Subject: Window cleaning robot for our household range

We need a window cleaning robot that clings to a pane by suction, drives itself over the glass and wipes it with washable cloths. Our customers live in flats with outside panes they can't reach safely. We plan 50,000 a year.

It may be at most 340 mm long and 170 mm wide. It may stand 125 mm off the glass, supply plug not counted, because many panes sit behind shutters. With its safety line it may weigh 1.5 kg. At rest on damp vertical glass it must hold at least 2.5 times its own weight. We expect a square metre in five minutes or less. It must notice both frames and open glass edges.

It runs at 24 V and is rated at 80 W. Our adapter gives 3.75 A through a 5.5 x 2.1 mm barrel plug with an M8 x 0.75 lock nut. If the mains fail, the robot must stay on the pane for 15 minutes. Stopping its travel must never make it let go. The safety line must be at least 3.5 m long, and its anchorage must take 750 N, a fall from above the tie point.

The user may stand on either side of the glass, and must be able to see the robot's state and use our infrared remote from both. Cloths get wet with water and household cleaner, and must come off without tools.

We mould and assemble small household appliances, and buy in motors, bearings and electronic components. Our moulding tools take two side slides at most. The assembly line works with screwdrivers and hand presses, so please plan for that.

The designer's answer:

**What the glass asks for**

I design for a robot of 1.27 kg with its line, a weight of 12.5 N. Holding 2.5 times that takes 31 N of friction. I count on 0.55 between damp cloth and glass, so the press must be at least 57 N. The other loads are a stalled pad, 750 N on the line, and a mains failure.

**Two round pads that hold, wipe and walk**

The first candidate is a body on two tracks with a suction cup between them. With 25 mm tracks in the permitted width, a cup of 110 x 280 mm gives 92 N at 3 kPa. If half of that press goes to the cloth, it drags with 46 x 0.55 = 25 N, and the weight adds 12.5 N. Tracks that grip as well deliver only 25 N. The robot climbs only with less than about 35 N on the cloth, about half of what two discs can give.

Two discs use the whole press for holding and wiping. Each pad is just under 150 mm across, on centres 150 mm apart, which makes the robot 300 x 150 mm. Full vacuum acts inside the ring's 100 mm bore and fades toward its edge, so I count a 120 mm circle: 3 kPa x 0.0113 m² = 34 N a pad. Together they hold 68 x 0.55 = 37 N, three times the weight.

Valves or tilting discs could unload one pad at a time, but they add a mechanism at each end. Instead both pads press alike. One disc spins four times as fast as the body swings, and against it. Its pad then slides easily, and the body swings round the other pad. Then they swap.

On the glass the sliding pad turns three times as fast as the body, and still drags with about 19 x 150 / (2 x 3 x 59) = 8 N. With the body upright, weight and drag ask about 15 N of the standing pad's 19 N, and at 25 degrees about 17 N, plus a torque. With the body level they ask about 20.5 N, so the pad slips unless the swing slows down. Steep steps are therefore the weak point of this layout, and the controller's program must slow the swing there; how far must be worked out with that torque, at 25 degrees too.

**Three kilopascals from one fan**

One fan sits between the discs and draws through both. The 70.4 mm impeller turns at 21,000 rpm, a tip speed of 77 m/s. The ideal pressure is 1.2 x 77² = 7.1 kPa; after backward-curved blades, slip and leaks I count on 3 kPa. A 50 mm wheel would need 29,600 rpm for the same tip speed, beyond the brushed motor I want to buy.

Impeller and shroud are PA6-GF30, joined by seven staked studs. The motor stands upright above them, which sets the height of 110 mm. Air passes pad, disc, chassis ports, chamber and impeller. Twelve guide vanes straighten it, and it cools the motor on its way to two vents in the cover.

**From 7,000 rpm to 24, without a brake**

Spinning a pad takes 0.55 x 34 N x 0.059 m = 1.1 N m, plus the seal's drag. The bought RS-385 motor gives 12 mN m at 7,000 rpm. A spur-only train with at most 3:1 a stage needs six stages for 296:1, and could run backward when the power goes. A single-start worm on a 35-tooth wheel, then 17:48 and 17:51, gives 296:1 in three stages and 24 rpm. At an estimated 46% efficiency the disc gets 1.6 N m. A dry, grippy pane with a friction of 0.8 asks for all of that, before the seal's drag, and so runs the drive beyond its rating. There the fan must slow down, so that the pads press less. The worm's lead angle is 4.8 degrees, so it holds while friction in the mesh stays above 0.08.

The current limit allows 2.5 N m in a stall. That puts 2.5 / 0.01785 = 140 N on the last pair of teeth, about 150 MPa in the pinion, so the spur gears are sintered steel and must be hardened, which the model doesn't specify yet. The worm wheel sees about 25 N, which acetal bears at about 16 MPa against a brass worm. A small ball bearing at the worm's tip takes that thrust both ways and spares the motor.

The output shaft runs in two ball bearings 20 mm apart, and the upper one takes the pad's push. The gearbox is PA6-GF30, with bearing seats bored after moulding.

**A cloth that comes off by hand**

The microfibre pad is stretched over a ring by the elastic in its hem, and 96 small spikes drive it. The ring snaps on the disc with six catches and turns with it by six keys. On the glass the vacuum presses the ring home, so the catches carry it only when the robot is lifted off. The disc is moulded round a sintered steel hub, which the central screw clamps against the bearing, steel on steel.

**Chassis, chamber and line**

The ABS chassis is a 285 x 135 mm tray, hidden lengthwise behind the pads. Its inner wall and a screwed lid form the vacuum chamber. The drives sit inside it, with the motors' tails outside; a squeezed foam ring seals each can.

The 3.5 mm line ends in a knot behind a bulkhead, which four struts and four ties support. The ties alone have about 150 mm² of section, a mean of 5 MPa at 750 N.

**Shapes for two slides**

At 50,000 a year the housings are injection moulded. The cover uses both permitted slides, one for each vent. The gear case uses one, for the motor's face. The discs' barbs and the vent grilles' hooks are formed through openings where the mould's halves meet on faces that lean 3 degrees. The spur gears are pressed and sintered, the worm is turned, and foam parts are die-cut.

**Power, senses and wires**

Fan 1.7 A, drives 2 x 0.6 A and logic make about 3 A, or 72 W. A 14.8 V, 650 mAh battery stores 9.6 Wh. With 85% through its step-up, that leaves 33 W for 15 minutes. The drives stop and the fan keeps about 2.2 kPa, or 50 N, which holds at a friction of 0.25.

A pressure sensor watches for an open edge, motor current for a frame, and a gyroscope measures the swing. Lamps and infrared receivers face both the glass and the cover's side. The press of the key that stops the drives never stops the fan, however long it lasts, since a user who holds the key down in a fright would otherwise drop the robot. Only a fresh long press at rest stops the fan.

Leads plug into the main board; those of the battery and the lower motor run through forks on the chamber lid. None crosses a turning joint. The fan uses the outer two pins of a three-pin plug and the supply has a two-pin one, so a swap closes no circuit.

**Order on the line, and service**

Gearboxes are built first, then screwed to the chassis. Chamber lid, fan, main board and battery follow from above, then the line's knot. The cover lies beside the chassis while its two leads are plugged in, and closes with five screws from below. Discs and pads go on last. For service, the pads and discs come off first and uncover four of the cover's screws; the fifth is always in reach.

**Check against the brief**

- Size: met, 300 x 150 x 110 mm of the permitted 340 x 170 x 125 mm.
- Mass: met by estimate, 1.27 kg with the line against 1.5 kg. My own aim of 1.13 kg is missed; the housings must lose 140 g to reach it.
- Hold at rest: to be tested. I calculate 3 times the weight at 3 kPa and a friction of 0.55; soapy glass may give less, and below 0.46 the fan must pull harder.
- Five minutes a square metre: to be tested. At a 35 degrees a second swing the middle moves 46 mm/s, which in a 300 mm lane is 0.8 m² a minute before overlaps and pauses.
- Frames and open edges: to be tested. Both pads share one chamber, so an edge under one weakens both; the leak at which the drives must reverse has to be worked out first.
- 80 W: met in normal work, 72 W. With both drives and fan at their limits it draws 3.72 A, or 89 W, which may last seconds only and leaves the adapter almost no reserve. The controller's program must end it in time, and the limits' tolerance be worked out against 3.75 A.
- Adapter plug: met, a 5.5 x 2.1 mm socket with M8 x 0.75 collar, good for 5 A.
- 15 minutes without mains: to be tested; I estimate 20 on a wet pane.
- Stop without letting go: met in layout, since the fan has its own switch. The controller's program must also keep it running through the press that stops the drives, however long that lasts, and is to be tested. A fresh long press at rest does release the robot, so the time it takes must be tested with users.
- Line length: met, 4.25 m before its knots, which leaves them 0.75 m above the 3.5 m.
- 750 N: to be tested. A knot can halve a line's strength, which would leave 735 N of a line rated at 150 kgf. Ours is rated at 200 kgf, which keeps 980 N at such a knot and may cost more. The bulkhead and the snap hook need the same test.
- Both sides of the glass: met in layout; the remote's range is to be tested.
- Cloths without tools: met, the ring peels off catches that hold 70 N. Damp air from the cloths passes the fan motor, whose life is to be tested, as is the ABS of ring and disc for stress cracks in cleaner.
- Two slides: met, two for the cover and one for the gear case.
- Screwdrivers and hand presses: met with parts that are bought ready, which costs more. Your line can't solder, stake with heat, balance, size bushes, bore, cut teeth or sew, so the boards come with their parts on, the motors and the power socket with leads, the impeller staked and balanced, the gears with sized bushes, the worm wheels with cut teeth, the gear cases and lids with bored seats, and the pads sewn. Eight screws come with a dry coat of locking glue. Windows, light bar and disc seals have self-adhesive film, whose hold in household cleaner must be tested. The light bar rests on a ledge 1.75 mm wide, because the 0.75 mm that would do for liquid glue is too narrow for film.

The controller's program isn't part of the model that follows. Please don't release the robot until that program keeps the fan running as described, and the line with its knots, bulkhead and snap hook has held 750 N, because otherwise the robot can fall on someone below.

design.py (build123d, millimetres) builds the pieces and their assembly, and ends with product, the parts list, where each made piece names the folder of its shop programs. Its other words: bodies: what moves as one, the first standing still; joins: how the copies of a body hold; joints: a tree, each at 0 in the pose drawn; stops: copies that meet at the end of a range; couples: gears, screws, belts and cables; cables: drawn only; order: each copy with the way it comes from, and how far; show: about six seconds of the product at work; stands: false if it is held, hung or bolted down; mounted: what a wall, door or bench holds; yearly: how many are made in a year; spec: the ratings, loads, sizes and flows of such a product; drives: what moves each axis; tools: tool points with their payload. Part 1 of 3:

FILE: design.py
"""Pieces are drawn in the robot's own frame: X along the body, Y across it, Z away from the glass.
The two ends are alike, the upper one turned half round; an end's frame has its origin on the
disc's axis and its X toward the fan."""
import functools
import math
import random

from build123d import *


# ---- Whole robot
DISC_X = 75                      # each disc's axis from the middle
BODY_W = 135
BODY_L = 2 * DISC_X + BODY_W
TOP_Z = 110
HANG_HEIGHT = 264.4
WALL = 2
THIN = 1.6                       # wall of gear cases, rings and small mouldings
DRAFT = 0.6                      # bosses, ribs and cored holes
CASE_DRAFT = 1
ROOT_R, WALL_R = 0.6, WALL / 2   # inside corners of mouldings: at ribs, bosses and thin walls, and between full walls
SHUT_OFF = 3                     # edges of openings in which the mould's halves shut on each other
SKIN_DRAFT = 1.5                 # walls that show

# ---- Thread-forming screws: shank, head, head height, pilot, clearance hole, boss
BIG_D, BIG_HEAD, BIG_HEAD_H, BIG_PILOT, BIG_CLEAR, BIG_BOSS = 2.9, 5.5, 2.4, 2.3, 3.2, 6
SMALL_D, SMALL_HEAD, SMALL_HEAD_H, SMALL_PILOT, SMALL_CLEAR, SMALL_BOSS = 2.2, 4.2, 1.8, 1.75, 2.4, 4.6

# ---- Pad, ring and disc
CLOTH, HEM_D, ELASTIC_D = 3, 116, 2
TUFT_H, TUFT_L, TUFT_W, TUFT_STRAY = 0.3, 5.5, 2.4, 25
TUFT_THROWS, RIM_TUFTS = 30000, 110
RING_D, RING_BORE, RING_H = 143.5, 100, 6.7
RING_Z = TUFT_H + CLOTH
RING_TOP = RING_Z + RING_H
RING_RIBS, CATCHES, CATCH_W, KEY_LUG_W = 24, 6, 10, 4
SPIKE_ROWS, SPIKES, SPIKE_D, SPIKE_H = (55, 64), 48, 1.4, 0.9
CATCH_Z, BARB_R, CATCH_R = 7.5, 49.7, 49.2         # the ring's catches bend the disc's tongues by 0.5
TONGUE_T, TONGUE_SLIT, KEY_LUG_H = 1.25, 1.2, 3
DISC_D, DISC_Z, DISC_TOP = 136, 15, 17
DISC_WALL_R, DISC_PORT_R, DISC_LOW = 48.8, 35, 5.5
SPOKES, HUB_D, HUB_SEAT_Z, HUB_TOP = 12, 19.6, 10, 16.3
WEB_R, GRID_Z, GRID_BAR = 23.6, 11, 1.8            # the air passes a grid between the hub's web and the back plate
HUB_FLATS, HUB_HEX_Z, HUB_HEX_H, HUB_BOSS, HUB_FOOT = 14, 11.4, 3.5, 11.2, 9.8
SEAL_R0, SEAL_R1, SEAL_TIP_R, SEAL_T, SEAL_SQUEEZE = 48.5, 51.5, 55.5, 0.9, 0.6

# ---- Chassis
FLOOR_Z, RIM_Z, RIM_WALL, EDGE_R = 19, 35, 2.2, 2.5                      # heights and wall
DECK_Z = FLOOR_Z + WALL
LIP_W, LIP_H = 1, 1.8
PORT_R, PORT_W, PORT_ARCS = 29, 10, [(72, 42), (156, 75), (273, 10)]     # start and sweep
LIGHT_Y, WINDOW_L, WINDOW_W, WINDOW_T, WINDOW_SINK = 59.8, 27, 9.2, 1.2, 1
BAR_L, BAR_W, BAR_PROUD, LIGHT_SLOT_L = 14, 4, 0.4, 24
SEAM_X, SEAM_W, SEAM_DEPTH, SEAM_FROM = 17, 0.8, 0.5, 42
TOWER_Z, TOWER_D, TOWER_BORE = 50, 8.4, 6
TOWER_R, TOWER_ANGLE, WAIST_TOWER = 59.5, 50, (0, 53.2)
END_TOWERS = [(sx * (DISC_X + TOWER_R * math.cos(math.radians(TOWER_ANGLE))), sy * TOWER_R * math.sin(math.radians(TOWER_ANGLE)))
              for sx in (-1, 1) for sy in (-1, 1)]
TOWERS = [WAIST_TOWER, *END_TOWERS]
ROPE_D, ROPE_SLOT, KNOT_L = 3.5, 4, 11
ROPE_Z = RIM_Z - ROPE_D / 2      # the cover shuts its slot
BULKHEAD_X, BULKHEAD_W, BULKHEAD_T, BULKHEAD_TOP = -134, 31, 3.4, 40
TIE_T, TIE_Y, TIE_TOP, ROPE_FLARE = 2.5, 8, 37, 1.2
BRACE_Y, BRACE_ANGLE = 12.5, 37                                           # on the bulkhead and round the chamber

# ---- Disc drive, in an end's frame: worm 35:1, then 48:17 and 51:17, 296:1 in all
MODULE, PINION_TEETH, WHEEL_TEETH, MIDDLE_TEETH, OUTPUT_TEETH, BACKLASH = 0.7, 17, 35, 48, 51, 0.12
WORM_D, WORM_L, WORM_HUB_D, WORM_HUB_L, WORM_GAP = 8.4, 9, 6.2, 5, 0.55    # the last: the groove's width at its root
WORM_UNDER = 0.15                                                          # the thread is cut under size a side, for backlash
WORM_TIP_R, WORM_ROOT_R = WORM_D / 2 + MODULE - WORM_UNDER, WORM_D / 2 - 1.25 * MODULE - WORM_UNDER
WORM_LEAD, WORM_BORE = math.pi * MODULE, 2.28                              # pressed on the 2.3 shaft
LEAD_ANGLE = math.degrees(math.atan(MODULE / WORM_D))
WORM_BEARING, WORM_NECK_D, WORM_NECK_L, WORM_TIP_L = (3, 7, 3, 4.3), 4.2, 2.5, 1.3      # 683, shielded
WORM_CLIP, GROOVE_PLAY = (1.9, 4.5, 0.5), 0.05                             # DIN 6799: groove, outside, thickness
MOTOR_X, MOTOR_Y, AXLE_Z = 23, 21, 38
WHEEL_AT = (MOTOR_X + (WORM_D + MODULE * WHEEL_TEETH) / 2, 5)
WORM_Y = WHEEL_AT[1] + WORM_L / 2 + WORM_HUB_L                             # the end of the worm's hub
JOURNAL_AT = WORM_HUB_L + WORM_L + WORM_NECK_L                             # from there to its bearing
OUTPUT_CENTRES = MODULE * (OUTPUT_TEETH + PINION_TEETH) / 2
MIDDLE_CENTRES = MODULE * (MIDDLE_TEETH + PINION_TEETH) / 2
WHEEL_REACH = math.hypot(*WHEEL_AT)
MIDDLE_ANGLE = math.atan2(WHEEL_AT[1], WHEEL_AT[0]) - math.acos(
    (OUTPUT_CENTRES ** 2 + WHEEL_REACH ** 2 - MIDDLE_CENTRES ** 2) / (2 * OUTPUT_CENTRES * WHEEL_REACH))
MIDDLE_AT = (OUTPUT_CENTRES * math.cos(MIDDLE_ANGLE), OUTPUT_CENTRES * math.sin(MIDDLE_ANGLE))
OUTPUT_Z, OUTPUT_W, OUTPUT_HOLE_R, OUTPUT_HOLE_D = 24, 4.5, 10.5, 8
MIDDLE_Z, MIDDLE_PINION_W, MIDDLE_W, MIDDLE_HOLE_R, MIDDLE_HOLE_D = 23.4, 5.6, 3.5, 11, 5.5
PINION_Z, WHEEL_W, WHEEL_BACKLASH, SPLINE_GRIP = 28.8, 6, 0.06, 0.12
WHEEL_HUB_D, WHEEL_RIM_D, WHEEL_WEB = 16.4, 19.6, 2.4
WHEEL_RISE = AXLE_Z - WHEEL_W / 2 - PINION_Z               # the worm wheel's underside above the pinion's
PIN_D, PIN_L, PIN_Z, PIN_BOSS = 3, 24, 20, 6.2
BUSH_D, BUSH_L, BUSH_SEAT = 6.02, 10, 6                    # ISO 2795, 3 x 6 x 10: r7 outside, in an H7 seat
BUSH_BORE = PIN_D + 0.03                                   # sized by a mandrel once the bush is pressed in
GEAR_ROOM, END_PLAY, SEAT_PLAY = 0.85, 0.2, 0.01           # the bearing seats are bored H7
CASE_SPLIT, CASE_TOP, CASE_PILOT, MOTOR_WALL_W = 33, 45, 20, 25
CASE_SCREWS = [(-18, 18), (-8, -24.5), (48.5, -15)]
CASE_PEGS, PEG_D, PEG_H, PEG_GRIP = [(-22, 11.5), (51.5, -9.5)], 3, 2.5, 0.04
YOKE_Z, YOKE_CHEEK, YOKE_SLOT = 34.5, 1.35, 5.6
LOW_BEARING, LOW_BEARING_Z = (8, 16, 5, 10.6), 18          # 688, sealed: bore, outside, width, inner ring
HIGH_BEARING, HIGH_BEARING_Z = (6, 13, 5, 8.2), 38         # 686, sealed
SHAFT_D, SHAFT_FLATS, SHAFT_Z, COLLAR_D = 8, 6.5, 10, 10
GEAR_CLIP = (5, 11, 0.7)                                   # DIN 6799
CLIP_Z = OUTPUT_Z + OUTPUT_W + 0.05
DISC_THREAD, DISC_PITCH, DISC_THREAD_L, WASHER_D, WASHER_T = 4, 0.7, 8, 12, 1
# RS-385 face: 10 pilot, two M2.5 holes 16 apart
MOTOR_D, MOTOR_L, MOTOR_PILOT, MOTOR_HOLES, MOTOR_SHAFT_D, MOTOR_SHAFT_L = 27.7, 38, 10, 16, 2.3, 16
SHAFT_CHAMFER = 0.3                                        # on the ends of the motors' shafts

# ---- Vacuum chamber
CHAMBER_R, SADDLE_R, BAY_Y, FLANGE_W = 38, 16.2, 52, 4
GASKET_T, LID_Z, LID_TOP, HUMP_FROM = 1.5, 39, 47.5, 17.5
LID_SCREWS = [(48.5, 46), (-3.5, 47), (-41.5, -20), (20, -46)]            # in an end's frame
FOAM_RING_D, FOAM_RING_BORE, FOAM_RING_W = 34.2, 27, 6
NIPPLE_AT, NIPPLE_D, NIPPLE_BORE, NIPPLE_H = (29, 32), 3.2, 1.4, 7
TUBE_D, TUBE_BORE, TUBE_KNEE_Z = 5, 2.5, 65
# forks that keep the long leads clear of the cover: place, and where each one's tab leaves the lid
FORKS = [((-55, -56), (-55, -48.5)), ((0, -51), (0, -41)), ((-26.5, 59), (-26.5, 48.5)), ((55, 58), (55, 48.5))]
FORK_GAP, FORK_H = 1.6, 8

# ---- Fan
IMPELLER_D, EYE_D, BLADES, BLADE_T, PLATE_T = 70.4, 25, 7, 1.5, 1.3
BLADE_PATH = [(14, 0), (24, -32), (34.3, -50)]                             # radius and angle
STUD_AT, STUD_D, STUD_HOLE, STUD_HEAD = 0.7, 1.2, 1.3, 2.5                 # the first: how far along each blade
GUIDES, GUIDE_PATH = 12, [(37.4, 0), (32, 17), (24.4, 27)]
BLADE_Z, BLADE_TOP, EYE_Z, IMPELLER_HUB = 49.6, 56, 45.8, 7.2
FAN_R, SHOULDER_Z, COLLAR_R, COLLAR_Z, COLLAR_TOP = 39, 61.5, 26, 66.5, 79
MOUNT_Z, FAN_MOTOR_Z, VANES, NOTCH_W, NOTCH_H, FAN_EAR_T = 58.4, 61, 6, 10, 5, 2.5
FAN_SCREWS = [(sx * 18, sy * 42.3) for sx in (-1, 1) for sy in (-1, 1)]
# 500-series face: 13 pilot, two M3 holes 25 apart
FAN_MOTOR_D, FAN_MOTOR_L, FAN_PILOT, FAN_HOLES, FAN_SHAFT_D, FAN_SHAFT_L = 35.8, 42, 13, 25, 3.175, 11.4
IMPELLER_BORE, IMPELLER_VENT, HUB_NOSE_Z = FAN_SHAFT_D - 0.03, 2, 47.6

# ---- Cover: rows of height, half length, half width and half the straight side
COVER_ROWS = [(RIM_Z, 142.4, 67.4, 75), (49, 141.7, 66.8, 74), (62, 139.5, 65.2, 72), (74, 133.5, 61.8, 66),
              (85, 121, 56, 54), (95, 100, 47, 38), (102, 76, 37.5, 25), (107, 49, 26.5, 13), (TOP_Z, 22, 14, 4)]
SCOOP_Y, SCOOP_Z, SCOOP_LEAN, SCOOP_L, SCOOP_R, SCOOP_FILLET = 38, 68, 2, 84, 60, 5
VENT_Z, VENT_L, VENT_H, VENT_DRAFT, LEDGE_DEPTH = 91, 64, 13, 3, 10
GRILLE_L, GRILLE_H, GRILLE_SLOTS, GRILLE_PITCH, GRILLE_SLOT_W, HOOK_W = 74, 18, 13, 4.5, 3, 8
GRILLE_PLAY, HOOK_BARB, GRIP_L, GRIP_T, GRIP_H = 0.1, 0.8, 58, 2, 4
PANE_X, PANE_L, PANE_W, PANE_FLOOR, PANE_LAND = 83, 26, 10, 97.4, 1.8           # window of the lamps and the receiver
WELL_X, WELL_D, WELL_Z = 60, 24, 100                                       # key at +X, power socket at -X
KEY_D, KEY_TOP, KEY_FLANGE_D, KEY_TRAVEL, KEY_PLAY = 14, 102.5, 17, 0.25, 0.5
SWITCH_W, SWITCH_BODY_H, SWITCH_H, SWITCH_STEM = 6, 3.6, 9.5, 3.5
SOCKET_THREAD, SOCKET_FLAT, SOCKET_BODY_D, SOCKET_L = 8, 3.5, 11, 10       # 5.5 x 2.1 barrel, M8 x 0.75 collar with one flat
BUZZER_AT, SOUND_HOLE, SOUND_PITCH = (110, 0), 1.6, 4

# ---- Battery and boards
BATTERY_X, BATTERY, TAPE_T = -90, (30, 56, 22), 1
BOARD_T, MAIN_Z = 1.6, 52.5
MAIN_OUTLINE = [(43, -14), (73, -14), (73, -54), (96, -54), (120, -30), (120, 30), (112, 38), (43, 38)]
MAIN_SCREWS = [(47, 34), (47, -10), (102, 24), (90, -32)]
SENSOR_AT, SENSOR_W, SENSOR_H, SENSOR_PORT_H = (54, 24), 7, 4, 6
LIGHT_BOARD_Z, LIGHT_BOARD_X, LIGHT_BOARD_Y = 27, (-21, 50), (53, 64.4)
LIGHT_SCREWS = [(-17, LIGHT_Y), (17, LIGHT_Y), (46, LIGHT_Y)]
LIGHT_SOCKET_AT = (31.5, 58.5)
KEY_OUTLINE = [(-9, -22), (9, -22), (9, -12), (29, -12), (29, 12), (9, 12), (9, 22), (-9, 22)]
KEY_SCREWS, KEY_SOCKET_Y = [(0, -18.5), (0, 18.5)], -10
KEY_BOARD_TOP = KEY_TOP - 1.5 - SWITCH_H
# JST headers: pitch, length beyond the pins, width, height
SERIES = {"VH": (3.96, 3.9, 8.5, 9.4), "XH": (2.5, 4.9, 5.75, 7), "PH": (2, 3.9, 4.5, 6)}
PLUG_PROUD = 2.5
# headers on the main board: series, pins, place, turn. The fan takes the outer two of three pins, so that a swap with the supply closes no circuit
MAIN_SOCKETS = {"supply": ("VH", 2, (50, 11), 90), "fan": ("VH", 3, (50, 0), 90), "battery": ("XH", 3, (80, -49), 0),
                "upper motor": ("XH", 2, (103, -31), 0), "lower motor": ("XH", 2, (92, 32), 0),
                "light": ("PH", 7, (74, 33), 0), "key": ("PH", 6, (57.5, -9.3), 0)}

# ---- Rope hank and snap hook, in the plane of the pane, from where the rope enters the hank
HANK_DROP, HANK_X, WRAP_R, WRAP_TOP, WRAPS, WRAP_PITCH = 42, -15.2, 12.3, -22.5, 9, 3.3
# bights: centre of the bend, its radius, its twist about the hank; flat loops of smooth rope
TOP_BIGHTS = [((-3.5, -5.5, 0), 3.6, 20), ((-7.5, -5, 6), 4.2, 60), ((-12.5, -3, -2), 5, 70), ((-19, -4, 1), 4.6, 105),
              ((-25.5, -9, 5), 4, 30), ((-31.5, -12.5, -2), 4.4, -15), ((-14, -7, -8), 4.5, 5), ((-17, -8, 9), 4, -10)]
LOW_BIGHTS = [((-27.5, -65, -4), 7.5, -20), ((-25.5, -68, 1), 8, 50), ((-21, -69, -1), 8.5, 70), ((-16.5, -69.5, 0.5), 8.5, 75), ((-11.5, -69, -1), 8.5, 100),
              ((-11, -67.5, -6), 8, 15), ((-9.5, -65, 8), 6.5, 10), ((-20.5, -64, -10), 5.5, 5), ((-20.5, -65, 10), 6, -10), ((-17.5, -66, -1), 5, 10),
              ((-7, -67, 1), 7.5, 65)]
KNOT_AT, KNOT_R, EYE_R = (-36, -29, 0), 4.6, 3.8
# DIN 5299 C snap hook: centre of its small bend, its slant, bends on the wire's centre line
HOOK_AT, HOOK_ANGLE, HOOK_CENTRES, HOOK_SMALL_R, HOOK_BIG_R, HOOK_WIRE = (-45.2, -36.8, 0), 209.5, 34.5, 5.6, 9, 4

UP = (Align.CENTER, Align.CENTER, Align.MIN)
CUT = Mode.SUBTRACT
ORIGIN = [(0, 0)]
ENDS = [Pos(-DISC_X, 0, 0), Pos(DISC_X, 0, 0) * Rot(0, 0, 180)]


# ---------------------------------------------------------------- features that several pieces share
def level(z):
    return Plane.XY.offset(z)


def tan(degrees):
    return math.tan(math.radians(degrees))


def polar(r, degrees):
    return r * math.cos(math.radians(degrees)), r * math.sin(math.radians(degrees))


def both_ends(places):
    """Places given in an end's frame, at both ends of the robot."""
    return [(side * (x - DISC_X), side * y) for side in (1, -1) for x, y in places]


def posts(places, root, tip, d, mode=Mode.ADD, draft=DRAFT):
    """Drafted bosses or cored bores from height root to height tip, d across at the tip."""
    with Locations([Pos(x, y, root) * Rot(180 * (tip < root), 0, 0) for x, y in places]):
        Cone(d / 2 + abs(tip - root) * tan(draft), d / 2, abs(tip - root), align=UP, mode=mode)


def rounds(places, z0, z1, d, mode=Mode.ADD):
    with Locations([(x, y, z0) for x, y in places]):
        Cylinder(d / 2, z1 - z0, align=UP, mode=mode)


def holes(places, z0, z1, d):
    rounds(places, z0, z1, d, CUT)


def lead_ins(places, z, d, into, size=0.3):
    """Chamfers the mouths of holes that run from height z upward (into = 1) or downward (-1)."""
    with Locations([Pos(x, y, z) * Rot(180 * (into < 0), 0, 0) for x, y in places]):
        Cone(d / 2 + size, d / 2 - size, 2 * size, align=UP, mode=CUT)


def seats(places, mouth, floor, d, stock=0):
    """Bores that fit, and so have no draft; stock is left on their wall for boring."""
    holes(places, min(mouth, floor), max(mouth, floor), d - 2 * stock)
    lead_ins(places, mouth, d, 1 if floor > mouth else -1)


def punched_lead_in(outline, into, size=0.3, land=0.15):
    """Chamfers the mouth of a sintered bore; it ends in a flat, so that the punch has no feather edge."""
    with BuildSketch(level(outline.center().Z)) as mouth:
        add(outline.moved(Pos(0, 0, -outline.center().Z)))
        offset(amount=size + land, kind=Kind.INTERSECTION)
    extrude(mouth.sketch, amount=size, dir=(0, 0, into), taper=45, mode=CUT)


def pilots(places, mouth, floor, d):
    """Drafted holes for thread-forming screws, d across at the mouth."""
    posts(places, mouth, floor, d - 2 * abs(floor - mouth) * tan(DRAFT), CUT)
    lead_ins(places, mouth, d, 1 if floor > mouth else -1)


def bars(lines, z, width, round_ends=False):
    """A sketch of straight strips, each between two points."""
    with BuildSketch(level(z)) as strips:
        for a, b in lines:
            a, b = Vector(a), Vector(b)
            with Locations(Pos((a + b) / 2) * Rot(0, 0, math.degrees(math.atan2((b - a).Y, (b - a).X)))):
                if round_ends:
                    SlotCenterToCenter((b - a).length, width)
                else:
                    Rectangle((b - a).length, width)
    return strips.sketch


def ribs(lines, root, tip, width):
    """Drafted ribs from height root to height tip, width thick at the root."""
    faces = [bars([line], root, width).face() for line in lines]
    with BuildPart() as blades:
        extrude(faces, amount=abs(tip - root), dir=(0, 0, math.copysign(1, tip - root)), taper=DRAFT)
    add(blades.solids())


def inside_corners(part):
    """The edges at which two faces of a part meet in a sharp hollow."""
    sides = {}
    for face in part.faces():
        for edge in face.edges():
            sides.setdefault(edge, []).append((face.normal_at(edge @ 0.5), edge % 0.5))
    return ShapeList(edge for edge, ((normal, along), *others) in sides.items() if others and normal.cross(along).dot(others[0][0]) > 0.3)


def corners_from(part, z):
    """The inside corners of what stands on the floor at height z, and those that rise from there."""
    return inside_corners(part).filter_by(lambda edge: z - 0.01 < min(v.Z for v in edge.vertices()) < z + WALL_R + 0.01)


def bosses(places, floor, top, d):
    """Drafted bosses with rounded roots, d across at the top."""
    root = d / 2 + (top - floor) * tan(DRAFT)
    with BuildPart(mode=Mode.PRIVATE) as boss:
        revolve(profile([(0, floor - 0.2), (root + 2 * ROOT_R, floor - 0.2), (root + 2 * ROOT_R, floor), (root, floor, ROOT_R), (d / 2, top), (0, top)]), Axis.Z)
    with Locations(places):
        add(boss.part)


def spokes(count, r0, r1, start=0):
    return [(polar(r0, start + k * 360 / count), polar(r1, start + k * 360 / count)) for k in range(count)]


def profile(points, plane=Plane.XZ):
    """A closed outline; a third number rounds that corner."""
    with BuildSketch(plane) as outline:
        Polygon([p[:2] for p in points], align=None)
        for x, y, radius in (p for p in points if len(p) > 2):
            fillet(outline.vertices().sort_by_distance((x, y, 0))[0], radius)
    return outline.sketch


def belt(circles):
    """The line of a taut belt round circles (x, y, r) that are listed anticlockwise."""
    runs = []
    for (x0, y0, r0), (x1, y1, r1) in zip(circles, circles[1:] + circles[:1]):
        runs.append(math.degrees(math.atan2(y1 - y0, x1 - x0) - math.acos((r0 - r1) / math.hypot(x1 - x0, y1 - y0))))
    with BuildLine() as line:
        for k, (x, y, r) in enumerate(circles):
            CenterArc((x, y), r, runs[k - 1], (runs[k] - runs[k - 1]) % 360)
            x1, y1, r1 = circles[(k + 1) % len(circles)]
            Line(Vector(x, y) + polar(r, runs[k]), Vector(x1, y1) + polar(r1, runs[k]))
    return line.wire()


def double_flat(z, d, flats):
    with BuildSketch(level(z)) as shape:
        Circle(d / 2)
        Rectangle(d + 1, flats, mode=Mode.INTERSECT)
    return shape.sketch


def disc_of(z, d):
    with BuildSketch(level(z)) as shape:
        Circle(d / 2)
    return shape.sketch


def gear_outline(teeth, z, backlash=BACKLASH):
    """20 degree involute teeth, the first on +X."""
    pitch = MODULE * teeth / 2
    base, root, tip = pitch * math.cos(math.radians(20)), pitch - 1.25 * MODULE, pitch + MODULE

    def half_tooth(r):
        roll = math.acos(min(base / r, 1))
        return math.degrees((math.pi * MODULE - backlash) / (4 * pitch) + tan(20) - math.radians(20) - math.tan(roll) + roll)

    foot = max(root + 0.25 * MODULE, base)
    radii = [foot, (foot + tip) / 2, tip]
    with BuildSketch(level(z)) as wheel:
        with BuildLine():
            for k in range(teeth):
                at, ahead = k * 360 / teeth, (k + 1) * 360 / teeth
                for side in (-1, 1):
                    ThreePointArc([polar(r, at + side * half_tooth(r)) for r in radii])
                Line(polar(tip, at - half_tooth(tip)), polar(tip, at + half_tooth(tip)))
                gap = [(foot, at + half_tooth(foot)), (root, at + half_tooth(foot)), (root, ahead - half_tooth(foot)), (foot, ahead - half_tooth(foot))]
                Polyline([polar(*p) for p in gap])
        make_face()
    return wheel.sketch


def stadium(z, inset=0):
    with BuildSketch(level(z)) as shape:
        SlotOverall(BODY_L - 2 * inset, BODY_W - 2 * inset)
    return shape.sketch


def chamber_outline(z, grow):
    """The chamber's inside, with a bay for each drive motor, grown outward."""
    with BuildSketch(level(z)) as shape:
        SlotCenterToCenter(2 * DISC_X, 2 * (CHAMBER_R + grow))
        with Locations(both_ends([(MOTOR_X, BAY_Y / 2)])):
            Rectangle(2 * (SADDLE_R + grow), BAY_Y + 2 * grow)
        necks = [v for v in shape.vertices() if abs(abs(v.Y) - CHAMBER_R - grow) < 0.01 and abs(v.X) < DISC_X - 0.1]
        fillet(necks, 6 - grow)
    return shape.sketch


def across(y):
    """An end's plane at y whose normal runs outward along the drive motor, with its origin on the motor's axis."""
    return Plane((MOTOR_X, y, AXLE_Z), x_dir=(1, 0, 0), z_dir=(0, 1, 0))


# ---------------------------------------------------------------- pad, ring, disc
def pad_section(grow):
    """The room that the ring takes in the pad, grown outward."""
    bend = RING_H / 2 + grow - 0.05
    return profile([(0, RING_Z - grow), (RING_D / 2 + grow, RING_Z - grow, bend), (RING_D / 2 + grow, RING_TOP + grow, bend), (0, RING_TOP + grow)])


def add_tufts(grow):
    """Strands of pile on the ring's room grown outward: brushed outward over its face, and in two rows round its rim."""
    dice, bend = random.Random(1), RING_H / 2
    field, rooms, face = RING_D / 2 - bend - TUFT_L / 2 - 0.2, [], []
    for _ in range(TUFT_THROWS):
        bearing = dice.uniform(0, 360)
        (x, y), lie = polar(field * math.sqrt(dice.random()), bearing), dice.gauss(bearing, TUFT_STRAY)
        dx, dy = polar(TUFT_L, lie)
        room = [((x + along * dx, y + along * dy), TUFT_W * r) for along, r in ((0, 0.24), (-0.34, 0.45), (0.2, 0.14), (0.38, 0.1))]
        if all(math.dist(p, q) > r + s for other in rooms if math.dist((x, y), other[0][0]) < 1.1 * TUFT_L for p, r in room for q, s in other):
            rooms.append(room)
            face.append(Pos(x, y, RING_Z) * Rot(180, 0, -lie))
    rim = [Rot(0, 0, (k + row / 2 + dice.uniform(0.1, 0.4)) * 360 / RIM_TUFTS) * Pos(RING_D / 2 - bend, 0, RING_Z + bend)
           * Rot(0, tilt + dice.uniform(-7, 7), 180 + dice.uniform(-TUFT_STRAY, TUFT_STRAY)) * Pos(0, 0, bend)
           for row, tilt in enumerate((164, 128)) for k in range(RIM_TUFTS)]
    for places, length, width, foot, height in ((face, TUFT_L, TUFT_W, 0.05, TUFT_H),
                                                (rim, TUFT_L * (bend + grow) / (bend + CLOTH), 1.5 * TUFT_W, 0.8, TUFT_H / 2)):
        corners = [(-length / 2, -width / 2), (length / 2, 0), (-length / 2, width / 2)]
        with BuildPart(mode=Mode.PRIVATE) as tuft:
            ConvexPolyhedron([(-length / 4, 0, grow + height), *((*corner, grow - foot) for corner in corners)], align=Align.NONE)
        with Locations(places):
            add(tuft.part, clean=False)


def make_pad():
    """Porous microfibre bonnet; an elastic that is sewn to its hem draws it over the ring."""
    with BuildPart() as pad:
        revolve(pad_section(CLOTH), Axis.Z)
        revolve(pad_section(0), Axis.Z, mode=CUT)
        holes(ORIGIN, RING_TOP - 1, RING_TOP + CLOTH, HEM_D)
        add_tufts(CLOTH)
    return pad.part


def catch_sectors(points, width):
    """A section swept over width at each of the six catches."""
    sweep_angle = math.degrees(width / BARB_R)
    with BuildPart() as sectors:
        for k in range(CATCHES):
            revolve(profile(points, Plane.XZ.rotated((0, 0, (k + 0.25) * 360 / CATCHES - sweep_angle / 2))), Axis.Z, sweep_angle)
    return sectors.solids()


def make_pad_ring():
    """Stretches the pad, and drives it by spikes in the cloth's back, 0.45 N on each at a stall. Six catches hold it on the disc,
    six keys drive it, and the vacuum presses its collar shut on the disc."""
    bore, rim, bend = RING_BORE / 2, RING_D / 2, RING_H / 2
    with BuildPart() as ring:
        revolve(profile([(bore + 0.1, RING_Z), (rim, RING_Z, bend), (rim, RING_TOP - 1.5), (rim - 0.9, RING_TOP - 0.5), (rim - THIN, RING_TOP - 0.5),
                         (rim - THIN - 0.1, RING_Z + THIN, 1.4), (bore + THIN + 0.1, RING_Z + THIN, ROOT_R), (bore + THIN, DISC_Z),
                         (bore + 0.4, DISC_Z), (bore + 0.1, DISC_Z - 1.2), (bore, CATCH_Z)]), Axis.Z)
        ribs(spokes(RING_RIBS, bore + 1, rim - 1.4), RING_Z + THIN - 0.2, RING_TOP, 1.2)
        add(catch_sectors([(bore + 0.5, CATCH_Z - 1.43), (CATCH_R, CATCH_Z), (CATCH_R, CATCH_Z + 0.5), (bore + 0.5, CATCH_Z + 3.1)], CATCH_W))
        extrude(bars(spokes(CATCHES, DISC_WALL_R - THIN, bore + 0.5, 270 / CATCHES), CATCH_Z, KEY_LUG_W), amount=KEY_LUG_H)
        spikes = [polar(r, (k + row / 2) * 360 / SPIKES) for row, r in enumerate(SPIKE_ROWS) for k in range(SPIKES)]
        posts(spikes, RING_Z, RING_Z - SPIKE_H, SPIKE_D - 2 * SPIKE_H * tan(28), draft=28)
    return ring.part


def wall_slots(outline, start):
    """An outline of width and height, run through the disc's wall at six places; start is the first one's angle."""
    with BuildPart() as slots:
        for k in range(CATCHES):
            extrude(profile(outline, Plane.YZ.rotated((0, 0, start + k * 360 / CATCHES)).offset(DISC_WALL_R - 1)), amount=3, both=True)
    return slots.solids()


def tongue_edge(side, *heights):
    """A tongue narrows toward its tip, as does the steel that forms its barb."""
    return [(side * (CATCH_W / 2 - (DISC_Z - z) * tan(SHUT_OFF)), z) for z in heights]


def barb_windows():
    """Openings over the disc's barbs for the steel that forms their 42 degree backs; they lie inside the ring's collar."""
    face, crest, outer = DISC_WALL_R - 0.15, CATCH_Z - 0.6, BARB_R + 0.2
    with BuildPart() as steel:
        add(catch_sectors([(face, crest + 1.1 * (BARB_R - face)), (BARB_R, crest), (outer, crest), (outer + (DISC_TOP - crest) * tan(SHUT_OFF), DISC_TOP),
                           (face - 0.1, DISC_TOP)], CATCH_W + 1))
        for side in (-1, 1):
            add(wall_slots([*tongue_edge(side, DISC_LOW, DISC_TOP), (side * CATCH_W, DISC_TOP), (side * CATCH_W, DISC_LOW)], 90 / CATCHES), mode=CUT)
    return steel.solids()


def air_windows():
    """Openings of the disc's grid, with round corners; its 24 short bars bear 6 MPa at a stall."""
    with BuildSketch(level(HUB_TOP)) as windows:
        Circle(DISC_PORT_R - 0.6)
        Circle(WEB_R, mode=CUT)
        add(bars(spokes(2 * SPOKES, WEB_R - 1, DISC_PORT_R), 0, GRID_BAR), mode=CUT)
        fillet(windows.vertices(), 1.5)
    return windows.sketch


def make_disc(insert=True):
    """Ribbed wheel, moulded round its steel hub. Six barbed tongues hold the pad ring with 70 N; it peels off over their sloping backs."""
    rim, hem_z, hub = DISC_D / 2, RING_TOP + CLOTH, HUB_D / 2
    with BuildPart() as disc:
        revolve(profile([(DISC_PORT_R, DISC_TOP), (rim, DISC_TOP, 0.8), (rim, DISC_Z), (rim - 0.1, hem_z), (rim - THIN, hem_z), (rim - THIN, DISC_Z),
                         (DISC_WALL_R, DISC_Z), (DISC_WALL_R - 0.15, DISC_LOW + 0.5), (DISC_WALL_R - 0.4, DISC_LOW), (DISC_WALL_R - THIN, DISC_LOW),
                         (DISC_WALL_R - THIN - 0.15, DISC_Z), (DISC_PORT_R, DISC_Z)]), Axis.Z)
        ribs(spokes(SPOKES, hub - 1, DISC_WALL_R - 0.6), HUB_TOP, DISC_LOW, THIN)
        extrude(bars(spokes(2 * SPOKES, RING_BORE / 2 + THIN + 0.8, rim - 1), hem_z, 1.2), amount=DISC_Z - hem_z)
        # web round the hub, and the grid between its two rings
        revolve(profile([(0, HUB_TOP), (DISC_PORT_R + 1.1, HUB_TOP), (DISC_PORT_R + 0.9, GRID_Z), (WEB_R - 1.5, GRID_Z),
                         (WEB_R - 1.6, HUB_TOP - THIN), (0, HUB_TOP - THIN)]), Axis.Z)
        # boss round the steel hub, with the screw's pocket
        posts(ORIGIN, HUB_TOP, DISC_LOW, HUB_D)
        fillet([edge for edge in inside_corners(disc.part) if edge.center().Z < DISC_Z + 0.1], ROOT_R)
        posts(ORIGIN, DISC_LOW, HUB_SEAT_Z, HUB_D - 2 * THIN, CUT)
        extrude(air_windows(), amount=DISC_LOW - HUB_TOP, taper=-DRAFT, mode=CUT)
        if insert:
            add(hub_body(), mode=CUT)
        # tongues: barbed, thinned and slit free
        back = DISC_WALL_R - 0.25 - TONGUE_T
        barb = [(DISC_WALL_R - 0.5, DISC_LOW), (CATCH_R - 0.2, DISC_LOW), (BARB_R, CATCH_Z - 0.9), (BARB_R, CATCH_Z + 1), (DISC_WALL_R - 0.5, CATCH_Z + 1)]
        add(catch_sectors(barb, CATCH_W + 0.6))
        add(barb_windows(), mode=CUT)
        add(catch_sectors([(back - 2, DISC_LOW), (back + 0.4, DISC_LOW), (back, DISC_Z, ROOT_R), (back - 2, DISC_Z)], CATCH_W + 1), mode=CUT)
        slit = CATCH_W / 2 + TONGUE_SLIT
        for side in (-1, 1):
            add(wall_slots([*tongue_edge(side, DISC_LOW, DISC_Z), (side * slit, DISC_Z), (side * (slit + 0.15), DISC_LOW)], 90 / CATCHES), mode=CUT)
        # slots for the ring's keys, flared at the mouth
        flank = [(KEY_LUG_W / 2 + 0.9, DISC_LOW), (KEY_LUG_W / 2 + 0.2, CATCH_Z), (KEY_LUG_W / 2 + 0.1, CATCH_Z + KEY_LUG_H + 0.5)]
        add(wall_slots([*flank, *((-y, z) for y, z in flank[::-1])], 270 / CATCHES), mode=CUT)
    return disc.part


HUB_BORE = (SHAFT_D + 0.06, SHAFT_FLATS + 0.1)


def hub_outline():
    with BuildSketch(level(HUB_HEX_Z)) as outline:
        RegularPolygon(HUB_FLATS / 2, 6, major_radius=False)
        fillet(outline.vertices(), 1)
    return outline.sketch


def hub_body():
    boss, top = HUB_BOSS / 2, LOW_BEARING_Z
    with BuildPart() as body:
        revolve(profile([(0, HUB_FOOT), (boss, HUB_FOOT), (boss, top - 0.3), (boss - 0.15, top - 0.3), (boss - 0.45, top), (0, top)]), Axis.Z)
        extrude(hub_outline(), amount=HUB_HEX_H)
    return body.part


def make_disc_hub():
    """Takes the torque from the shaft's flats. The disc screw clamps it on the low bearing's inner ring, steel on steel."""
    with BuildPart() as hub:
        add(hub_body())
        extrude(double_flat(HUB_FOOT, *HUB_BORE), amount=LOW_BEARING_Z - HUB_FOOT, mode=CUT)
        punched_lead_in(double_flat(LOW_BEARING_Z, *HUB_BORE), -1)
    return hub.part


def make_disc_seal():
    """Thin greased lip, drawn free, that the outside air presses on the disc's back."""
    tip, base = DISC_TOP - SEAL_SQUEEZE, FLOOR_Z - SEAL_T
    with BuildPart() as seal:
        revolve(profile([(SEAL_R0, FLOOR_Z), (SEAL_R0, base), (SEAL_R1 - 0.2, base), (SEAL_TIP_R - 0.4, tip), (SEAL_TIP_R, tip), (SEAL_TIP_R, tip + 0.7),
                         (SEAL_R1, FLOOR_Z)]), Axis.Z)
    return seal.part


# ---------------------------------------------------------------- chassis and light
def rope_slot(x, flare=0):
    half, low, top = ROPE_SLOT / 2 + flare, ROPE_Z - ROPE_SLOT / 2 - flare, BULKHEAD_TOP + 1
    mouth = half + ((top - low) * tan(2 * SHUT_OFF) if flare else 0.2)          # the flare's slant halves its lean
    return profile([(-half, low, half - 0.2), (half, low, half - 0.2), (mouth, top), (-mouth, top)], Plane.YZ.offset(x))


def rope_notch():
    """An open slot through bulkhead and rim in which the rope lies; it flares where the rope leaves."""
    rim = -BODY_L / 2
    with BuildPart() as notch:
        loft([rope_slot(rim + inward, flare) for inward, flare in ((-1, 2 * ROPE_FLARE), (0.5, ROPE_FLARE / 3), (1.6, 0))], ruled=True)
        extrude(rope_slot(rim + 1.6), amount=BULKHEAD_X + BULKHEAD_T - rim - 1.6)
    return notch.part


def make_chassis():
    with BuildPart() as chassis:
        # tray, with a lip for the cover
        extrude(stadium(RIM_Z), amount=FLOOR_Z - RIM_Z, taper=SKIN_DRAFT)
        fillet(chassis.edges().group_by(Axis.Z)[0], EDGE_R)
        extrude(stadium(RIM_Z, RIM_WALL - LIP_W), amount=LIP_H)
        extrude(stadium(RIM_Z + LIP_H, RIM_WALL), amount=DECK_Z - RIM_Z - LIP_H, taper=SKIN_DRAFT, mode=CUT)
        fillet(chassis.faces().filter_by(Plane.XY).sort_by(Axis.Z)[1].edges(), 1)
        # chamber wall
        extrude(chamber_outline(DECK_Z, 3), amount=AXLE_Z - DECK_Z, taper=DRAFT)
        # ribs that tie the chamber to the rim and the towers
        outer = BODY_W / 2 - RIM_WALL + 0.5
        ties = [(polar(CHAMBER_R + 2, a), polar(outer, a)) for a in (180 - TOWER_ANGLE, 180 + TOWER_ANGLE)] + [((42, -CHAMBER_R - 2), (42, -outer))]
        ribs(list(zip(both_ends([a for a, _ in ties]), both_ends([b for _, b in ties]))), DECK_Z - 0.2, DECK_Z + 4, 1.2)
        # pocket of the rope's knot: the bulkhead takes 750 N, and hands it to the rim by four struts and to the chamber's wall by four ties
        rim_x, wall_x, strut_y = 1.5 - BODY_L / 2, -DISC_X - CHAMBER_R, (ROPE_SLOT + TIE_T) / 2 + 0.2
        ribs([((BULKHEAD_X, -BULKHEAD_W / 2), (BULKHEAD_X, BULKHEAD_W / 2))], DECK_Z - 0.2, BULKHEAD_TOP, BULKHEAD_T)
        for side in (-1, 1):
            brace = Vector(polar(CHAMBER_R + 1, 180 - side * BRACE_ANGLE)) - (DISC_X, 0)
            ribs([((rim_x, side * y), (BULKHEAD_X, side * y)) for y in (strut_y, TIE_Y)], DECK_Z - 0.2, RIM_Z - 0.5, TIE_T - 0.2)
            ribs([((BULKHEAD_X, side * TIE_Y), (wall_x, side * TIE_Y)), ((BULKHEAD_X, side * BRACE_Y), brace)], DECK_Z - 0.2, TIE_TOP, TIE_T)
        behind = BULKHEAD_X + BULKHEAD_T / 2 + KNOT_L + 0.75
        ribs([((behind, -TIE_Y), (behind, TIE_Y))], DECK_Z - 0.2, RIM_Z, 1.5)
        fillet(corners_from(chassis.part, DECK_Z), ROOT_R)
        ribs([((rim_x + 1.2, y), (BULKHEAD_X, y)) for y in (-strut_y, strut_y)], RIM_Z - 0.6, BULKHEAD_TOP - 0.5, TIE_T - 0.6)
        add(rope_notch(), mode=CUT)
        # the chamber, with a rib across it
        extrude(chamber_outline(AXLE_Z, 1.3), amount=DECK_Z - AXLE_Z, taper=DRAFT, mode=CUT)
        fillet(corners_from(chassis.part, DECK_Z), WALL_R)
        ribs([((0, -CHAMBER_R - 2), (0, CHAMBER_R + 2))], DECK_Z - 0.2, DECK_Z + 4, 1.2)
        fillet(corners_from(chassis.part, DECK_Z), ROOT_R)
        # a saddle for each drive motor
        with Locations([end * across(BAY_Y).location for end in ENDS]):
            Cylinder(SADDLE_R, FLANGE_W, align=UP, mode=CUT)
        # air ports and seats of the gear cases
        with BuildSketch(level(FLOOR_Z)):
            with Locations(ENDS):
                for start, sweep_angle in PORT_ARCS:
                    SlotArc(Edge.make_circle(PORT_R, start_angle=start, end_angle=start + sweep_angle), PORT_W)
        extrude(amount=WALL, mode=CUT)
        holes(both_ends(ORIGIN), FLOOR_Z, DECK_Z, CASE_PILOT + 0.2)
        lead_ins(both_ends(ORIGIN), DECK_Z, CASE_PILOT + 0.2, -1, 0.4)
        holes(both_ends([MIDDLE_AT, WHEEL_AT]), FLOOR_Z, DECK_Z, PIN_BOSS + 0.3)
        # ridges that centre the disc seals and back them against the outside air
        with BuildSketch(level(FLOOR_Z)):
            with Locations(both_ends(ORIGIN)):
                Circle(SEAL_R0 - 0.1)
                Circle(SEAL_R0 - 1.3, mode=CUT)
        extrude(amount=-SEAL_T)
        # bosses of gear cases, chamber lid and light board
        for places, top, d, pilot in ((both_ends(CASE_SCREWS), CASE_SPLIT - WALL, BIG_BOSS, BIG_PILOT), (both_ends(LID_SCREWS), LID_Z, BIG_BOSS, BIG_PILOT),
                                      (LIGHT_SCREWS, LIGHT_BOARD_Z, SMALL_BOSS, SMALL_PILOT)):
            bosses(places, DECK_Z, top, d)
            pilots(places, top, DECK_Z, pilot)
        # towers for the cover's screws
        bosses(TOWERS, DECK_Z, TOWER_Z, TOWER_D)
        webs = [(polar(TOWER_R, a), polar(outer + 0.2, a)) for a in (180 - TOWER_ANGLE, 180 + TOWER_ANGLE)]
        ribs(list(zip(both_ends([a for a, _ in webs]), both_ends([b for _, b in webs]))), DECK_Z + 1, RIM_Z - 1, 1.5)
        posts(TOWERS, FLOOR_Z, TOWER_Z - WALL, TOWER_BORE, CUT)
        holes(TOWERS, TOWER_Z - WALL, TOWER_Z, BIG_CLEAR)
        # window of the status light, and the seam beside it
        with BuildSketch(level(FLOOR_Z)):
            with Locations((0, LIGHT_Y)):
                RectangleRounded(WINDOW_L + 0.3, WINDOW_W + 0.3, 1.1)
        extrude(amount=WINDOW_SINK, mode=CUT)
        with BuildSketch(level(FLOOR_Z)):
            with Locations((0, LIGHT_Y)):
                SlotOverall(LIGHT_SLOT_L, BAR_W + 0.1)
        extrude(amount=WALL + ROOT_R, mode=CUT)
        side = BODY_W / 2 - SEAM_DEPTH
        seam = [(SEAM_FROM, FLOOR_Z - 1), (BODY_W, FLOOR_Z - 1), (BODY_W, RIM_Z), (side, RIM_Z),
                (side - (RIM_Z - FLOOR_Z) * tan(SKIN_DRAFT), FLOOR_Z + SEAM_DEPTH, EDGE_R - SEAM_DEPTH), (SEAM_FROM, FLOOR_Z + SEAM_DEPTH)]
        extrude(profile(seam, Plane.YZ.offset(SEAM_X)), amount=SEAM_W / 2, both=True, mode=CUT)
    return chassis.part


def make_window():
    """Smoked pane that passes the remote's infrared."""
    with BuildPart() as window:
        with BuildSketch():
            RectangleRounded(WINDOW_L, WINDOW_W, 1)
            SlotOverall(BAR_L + 0.1, BAR_W + 0.1, mode=CUT)
            with Locations((0, WAIST_TOWER[1] - LIGHT_Y)):
                Circle(TOWER_BORE / 2 + 0.3, mode=CUT)
        extrude(amount=WINDOW_T)
    return window.part


def make_light_bar():
    """Diffusing light guide; its flange lies on the chassis floor, on a ledge wide enough for adhesive film."""
    with BuildPart() as bar:
        with BuildSketch():
            SlotOverall(BAR_L, BAR_W)
        extrude(amount=-WALL - BAR_PROUD)
        fillet(bar.edges().group_by(Axis.Z)[0], 0.4)
        with BuildSketch():
            with Locations((0, 0.9)):
                RectangleRounded(BAR_L + 1, BAR_W + 1.8, 0.8)
        extrude(amount=1.2)
    return bar.part


# ---------------------------------------------------------------- disc drive
def case_outline(z, grow):
    tip = lambda teeth: MODULE * (teeth / 2 + 1) + GEAR_ROOM + grow
    corner = (MOTOR_X + MOTOR_WALL_W / 2 + 1, MOTOR_Y - THIN - 3, 3 + grow)
    with BuildSketch(level(z)) as shape:
        make_face(belt([(0, 0, tip(OUTPUT_TEETH)), (*MIDDLE_AT, tip(MIDDLE_TEETH)), (*WHEEL_AT, tip(WHEEL_TEETH)), corner]).edges())
    return shape.sketch


def case_ears(z):
    """Ears of the three screws and the two pegs."""
    centres = [(0, 0), (0, 0), (WHEEL_AT[0] - 10, 0), (0, 0), (WHEEL_AT[0] - 10, 0)]
    lines = [(p, Vector(p) + (Vector(c) - p).normalized() * 4.2) for p, c in zip(CASE_SCREWS + CASE_PEGS, centres)]
    return bars(lines[:3], z, 7, round_ends=True) + bars(lines[3:], z, 6.4, round_ends=True)


def motor_wall_width(z):
    return MOTOR_WALL_W + 2 * (CASE_SPLIT - z) * tan(SHUT_OFF)


def motor_wall_holes():
    with BuildPart() as pins:
        with BuildSketch(across(MOTOR_Y)):
            Circle(MOTOR_PILOT / 2 + 0.05)
            with GridLocations(MOTOR_HOLES, 0, 2, 1):
                Circle(1.35)
        extrude(amount=-2 * THIN)
        with Locations(across(MOTOR_Y).location * Rot(180, 0, 0)):
            Cone(MOTOR_PILOT / 2 + 0.45, MOTOR_PILOT / 2 - 0.35, 0.8, align=UP)
    return pins.part


def make_gear_case(stock=0):
    _, seat_d, seat_w, _ = LOW_BEARING
    floor = DECK_Z + THIN
    with BuildPart() as case:
        extrude(case_outline(CASE_SPLIT, THIN), amount=DECK_Z - CASE_SPLIT, taper=CASE_DRAFT)
        extrude(case_ears(CASE_SPLIT), amount=-WALL)
        extrude(case_outline(CASE_SPLIT, 0), amount=floor - CASE_SPLIT, taper=CASE_DRAFT, mode=CUT)
        fillet(case.edges().filter_by_position(Axis.Z, floor - 0.01, floor + 0.01), ROOT_R)
        holes(CASE_SCREWS, CASE_SPLIT - WALL, CASE_SPLIT, BIG_CLEAR)
        # pegs, a light press in the lid, that bring its bearing seats into line
        rounds(CASE_PEGS, CASE_SPLIT, CASE_SPLIT + PEG_H - 0.5, PEG_D)
        posts(CASE_PEGS, CASE_SPLIT + PEG_H - 0.5, CASE_SPLIT + PEG_H, PEG_D - 1, draft=45)
        # motor wall: square outside, drafted inside; its ends lean like the lid's gap
        for z in (DECK_Z, CASE_TOP):
            with BuildSketch(level(z)):
                with Locations((MOTOR_X, MOTOR_Y)):
                    Rectangle(motor_wall_width(z), THIN + (CASE_TOP - z) * tan(DRAFT), align=(Align.CENTER, Align.MAX))
        loft()
        add(motor_wall_holes(), mode=CUT)
        # seat of the floating bearing, whose outside is the pilot in the chassis
        posts(ORIGIN, DECK_Z, LOW_BEARING_Z - 1.2, CASE_PILOT - 0.1)
        rounds(ORIGIN, DECK_Z, LOW_BEARING_Z + seat_w, CASE_PILOT)
        seats(ORIGIN, LOW_BEARING_Z + seat_w, LOW_BEARING_Z - END_PLAY, seat_d + SEAT_PLAY, stock)
        holes(ORIGIN, 0, LOW_BEARING_Z, seat_d - 3)
        # pin bosses, which also clock the case in the chassis
        rounds([MIDDLE_AT, WHEEL_AT], FLOOR_Z, DECK_Z, PIN_BOSS)
        for place, top in ((MIDDLE_AT, MIDDLE_Z - END_PLAY), (WHEEL_AT, PINION_Z - END_PLAY)):
            posts([place], DECK_Z, top, PIN_BOSS)
            seats([place], top, PIN_Z, PIN_D - 0.03)
    return case.part


def motor_wall_gap():
    with BuildPart() as gap:
        with BuildSketch(level(CASE_TOP)):
            with Locations((MOTOR_X, MOTOR_Y)):
                Rectangle(motor_wall_width(CASE_TOP) + 0.6, 2 * THIN + 0.6)
        extrude(amount=CASE_SPLIT - 1 - CASE_TOP, taper=-SHUT_OFF)
    return gap.part

def yoke_slot(d, y0, y1):
    """Room for a round of d on the worm's axis, open toward the case and flared there."""
    r, mouth = d / 2, YOKE_Z - AXLE_Z
    with BuildPart() as slot:
        with BuildSketch(Plane((MOTOR_X, y0, AXLE_Z), x_dir=(1, 0, 0), z_dir=(0, -1, 0))):
            Circle(r)
            Polygon((-r, 0), (-r, mouth + 1), (-r - 0.4, mouth), (r + 0.4, mouth), (r, mouth + 1), (r, 0), align=None)
        extrude(amount=y0 - y1)
    return slot.part


def make_gear_lid(stock=0):
    """Its bearing's shoulder takes the pad's thrust, its yoke takes the worm's both ways, and its blind holes shut the pins in.
    The case is filled with 2 g of PTFE grease before it goes on."""
    _, seat_d, seat_w, _ = HIGH_BEARING
    roof = CASE_TOP - THIN
    with BuildPart() as lid:
        extrude(case_outline(CASE_SPLIT, THIN), amount=CASE_TOP - CASE_SPLIT, taper=CASE_DRAFT)
        extrude(case_ears(CASE_SPLIT), amount=WALL)
        extrude(case_outline(CASE_SPLIT, 0), amount=roof - CASE_SPLIT, taper=CASE_DRAFT, mode=CUT)
        fillet(lid.edges().filter_by_position(Axis.Z, roof - 0.01, roof + 0.01), ROOT_R)
        holes(CASE_SCREWS, CASE_SPLIT, CASE_SPLIT + WALL, BIG_CLEAR)
        # the first peg centres the lid, the second turns it
        seats(CASE_PEGS[:1], CASE_SPLIT, CASE_SPLIT + WALL, PEG_D - PEG_GRIP)
        second, stretch = Vector(CASE_PEGS[1]), (Vector(CASE_PEGS[1]) - CASE_PEGS[0]).normalized() * 0.2
        extrude(bars([(second - stretch, second + stretch)], CASE_SPLIT, PEG_D - PEG_GRIP, round_ends=True), amount=WALL, mode=CUT)
        add(motor_wall_gap(), mode=CUT)
        # yoke of the worm's bearing, clear of the wheel
        _, race_d, race_w, _ = WORM_BEARING
        near, far = WORM_Y - JOURNAL_AT + 0.02, WORM_Y - JOURNAL_AT - race_w - 0.02
        ribs([((MOTOR_X, near + YOKE_CHEEK + 0.1), (MOTOR_X, far - YOKE_CHEEK - 0.1))], roof + 0.5, YOKE_Z, race_d + 2 * THIN + 0.2)
        posts([WHEEL_AT], CASE_SPLIT + 1, roof - 1, MODULE * (WHEEL_TEETH + 2) + 1, CUT)
        posts(ORIGIN, roof + 0.5, HIGH_BEARING_Z, seat_d + 2 * WALL)
        seats(ORIGIN, HIGH_BEARING_Z, HIGH_BEARING_Z + seat_w, seat_d + SEAT_PLAY, stock)
        holes(ORIGIN, HIGH_BEARING_Z, CASE_TOP, seat_d - 2.4)
        for place, tip in ((MIDDLE_AT, MIDDLE_Z + BUSH_L + END_PLAY), (WHEEL_AT, AXLE_Z + WHEEL_W / 2 + END_PLAY)):
            posts([place], roof + 0.5, tip, PIN_BOSS)
            posts([place], tip, PIN_Z + PIN_L + END_PLAY, PIN_D + 0.02, CUT)
            lead_ins([place], tip, PIN_D + 0.2, 1)
        add(yoke_slot(race_d + SEAT_PLAY, near, far), mode=CUT)
        add(yoke_slot(YOKE_SLOT, near + 2 * YOKE_CHEEK, far - WORM_TIP_L - 0.3), mode=CUT)
    return lid.part


def shaft_contour():
    """Radius and height along the output shaft, from the disc's end; the bearing seats are k5."""
    low, high, plain = LOW_BEARING[0] / 2 + 0.003, HIGH_BEARING[0] / 2 + 0.003, SHAFT_D / 2 - 0.02
    collar_z, top = LOW_BEARING_Z + LOW_BEARING[2], HIGH_BEARING_Z + HIGH_BEARING[2]
    return [(plain - 0.4, SHAFT_Z), (plain, SHAFT_Z + 0.4), (plain, LOW_BEARING_Z - 0.6), (low, LOW_BEARING_Z - 0.3), (low, collar_z), (COLLAR_D / 2, collar_z),
            (COLLAR_D / 2, OUTPUT_Z), (plain, OUTPUT_Z), (plain, HIGH_BEARING_Z - 0.3), (plain - 0.3, HIGH_BEARING_Z), (high, HIGH_BEARING_Z),
            (high, top - 0.4), (high - 0.4, top)]


SHAFT_FLAT_SPANS = [(SHAFT_Z, LOW_BEARING_Z + END_PLAY), (OUTPUT_Z, HIGH_BEARING_Z)]


def clip_groove(clip, z):
    """DIN 6799: a little wider than the clip."""
    bore, outside, thickness = clip
    holes(ORIGIN, z, z + thickness + GROOVE_PLAY, outside)
    rounds(ORIGIN, z, z + thickness + GROOVE_PLAY, bore)


def make_output_shaft():
    contour = shaft_contour()
    with BuildPart() as shaft:
        revolve(profile([(0, SHAFT_Z), *contour, (0, contour[-1][1])]), Axis.Z)
        clip_groove(GEAR_CLIP, CLIP_Z)
        for z0, z1 in SHAFT_FLAT_SPANS:
            with Locations([(0, side * (SHAFT_FLATS / 2 + 1), z0) for side in (-1, 1)]):
                Box(COLLAR_D, 2, z1 - z0, align=UP, mode=CUT)
        holes(ORIGIN, SHAFT_Z, SHAFT_Z + DISC_THREAD_L, DISC_THREAD)
        holes(ORIGIN, SHAFT_Z, SHAFT_Z + DISC_THREAD_L + 2.5, DISC_THREAD - DISC_PITCH)
    return shaft.part


OUTPUT_BORE = (SHAFT_D + 0.04, SHAFT_FLATS + 0.06)
OUTPUT_HOLES = [polar(OUTPUT_HOLE_R, k * 60) for k in range(6)]
MIDDLE_HOLES = [polar(MIDDLE_HOLE_R, k * 45) for k in range(8)]


def make_output_gear():
    with BuildPart() as gear:
        extrude(gear_outline(OUTPUT_TEETH, 0), amount=OUTPUT_W)
        extrude(double_flat(0, *OUTPUT_BORE), amount=OUTPUT_W, mode=CUT)
        punched_lead_in(double_flat(0, *OUTPUT_BORE), 1)
        holes(OUTPUT_HOLES, 0, OUTPUT_W, OUTPUT_HOLE_D)
    return gear.part


def make_middle_gear(bore=BUSH_SEAT):
    """Its bush is pressed in from above, down to the anvil that the pinion stands on."""
    top = MIDDLE_PINION_W + MIDDLE_W
    with BuildPart() as gear:
        extrude(gear_outline(PINION_TEETH, 0), amount=MIDDLE_PINION_W)
        extrude(gear_outline(MIDDLE_TEETH, MIDDLE_PINION_W), amount=MIDDLE_W)
        holes(MIDDLE_HOLES, MIDDLE_PINION_W, top, MIDDLE_HOLE_D)
        holes(ORIGIN, 0, top, bore)
        punched_lead_in(disc_of(top, BUSH_SEAT), -1, land=0.05)
    return gear.part


def make_wheel_pinion(bore=BUSH_SEAT):
    """Carries the worm wheel on the ends of its teeth."""
    with BuildPart() as pinion:
        extrude(gear_outline(PINION_TEETH, 0), amount=BUSH_L)
        holes(ORIGIN, 0, BUSH_L, bore)
        punched_lead_in(disc_of(BUSH_L, BUSH_SEAT), -1, land=0.05)
    return pinion.part


def make_worm_wheel(toothed=True):
    """Right-handed wheel, splined on its steel pinion; its teeth are hobbed into the moulded rim, and bear 11 MPa at the rated torque."""
    twist = math.degrees(WHEEL_W * tan(LEAD_ANGLE) / (MODULE * WHEEL_TEETH / 2))
    spline, recess = gear_outline(PINION_TEETH, 0, BACKLASH + SPLINE_GRIP), (WHEEL_W - WHEEL_WEB) / 2
    with BuildPart() as wheel:
        if toothed:
            add(Solid.extrude_linear_with_rotation(gear_outline(WHEEL_TEETH, 0, WHEEL_BACKLASH).face(), (0, 0, 0), (0, 0, WHEEL_W), twist))
        else:
            rounds(ORIGIN, 0, WHEEL_W, MODULE * (WHEEL_TEETH + 2))
        for face, floor in ((0, recess), (WHEEL_W, WHEEL_W - recess)):
            revolve(profile([(WHEEL_HUB_D / 2, face), (WHEEL_RIM_D / 2, face), (WHEEL_RIM_D / 2 - 0.1, floor, 0.5),
                             (WHEEL_HUB_D / 2 + 0.1, floor, 0.5)]), Axis.Z, mode=CUT)
        # spline with a flared mouth; the pinion stops on its floor
        loft([spline.face().scale(1.06, about=(0, 0, 0)), spline.face().moved(Pos(0, 0, 0.6))], ruled=True, mode=CUT)
        extrude(spline.moved(Pos(0, 0, 0.6)), amount=BUSH_L - WHEEL_RISE - 0.6, mode=CUT)
        holes(ORIGIN, 0, WHEEL_W, PIN_D + 0.4)
    return wheel.part


WORM_SEAT_L = MOTOR_SHAFT_L - (MOTOR_Y - WORM_Y) - SHAFT_CHAMFER / 2      # the motor's shaft stops with its chamfer on this step
WORM_PILOT = MOTOR_SHAFT_D - SHAFT_CHAMFER


def journal_contour():
    """Radius and height of the worm from its thread to its tip; the bearing's seat is k5."""
    journal, end = WORM_BEARING[0] / 2 + 0.003, JOURNAL_AT + WORM_BEARING[2] + WORM_TIP_L
    return [(WORM_NECK_D / 2, WORM_HUB_L + WORM_L), (WORM_NECK_D / 2, JOURNAL_AT), (journal, JOURNAL_AT), (journal, end - 0.3), (journal - 0.3, end)]


def make_worm():
    """Single start, right-handed; z = 0 is the hub's end, and the groove starts on +X at the hub's shoulder."""
    tip, root = WORM_TIP_R, WORM_ROOT_R
    end, journal = WORM_HUB_L + WORM_L, journal_contour()
    half_gap = lambda r: WORM_GAP / 2 + (r - root) * tan(20)
    with BuildPart() as turn:
        groove = profile([(root, -half_gap(root)), (tip + 0.3, -half_gap(tip + 0.3)), (tip + 0.3, half_gap(tip + 0.3)), (root, half_gap(root))])
        sweep(groove, Wire([Edge.make_helix(WORM_LEAD, WORM_LEAD, WORM_D / 2)]), is_frenet=True)
    with BuildPart() as worm:
        revolve(profile([(0, 0), (WORM_HUB_D / 2, 0), (WORM_HUB_D / 2, WORM_HUB_L), (tip, WORM_HUB_L), (tip, end - 0.6), (tip - 0.6, end),
                         *journal, (0, journal[-1][1])]), Axis.Z)
        for k in range(-1, int(WORM_L / WORM_LEAD) + 2):
            with Locations((0, 0, WORM_HUB_L + k * WORM_LEAD)):
                add(turn.part, mode=CUT)
        clip_groove(WORM_CLIP, JOURNAL_AT + WORM_BEARING[2])
        seats(ORIGIN, 0, WORM_SEAT_L, WORM_BORE)
        holes(ORIGIN, 0, WORM_SEAT_L + 1, WORM_PILOT)
    return worm.part


def make_motor_ring():
    """Foam that is stretched over the motor can and seals it in its saddle; drawn free, and squeezed by 35%."""
    with BuildPart() as ring:
        rounds(ORIGIN, 0, FOAM_RING_W, FOAM_RING_D)
        holes(ORIGIN, 0, FOAM_RING_W, FOAM_RING_BORE)
    return ring.part
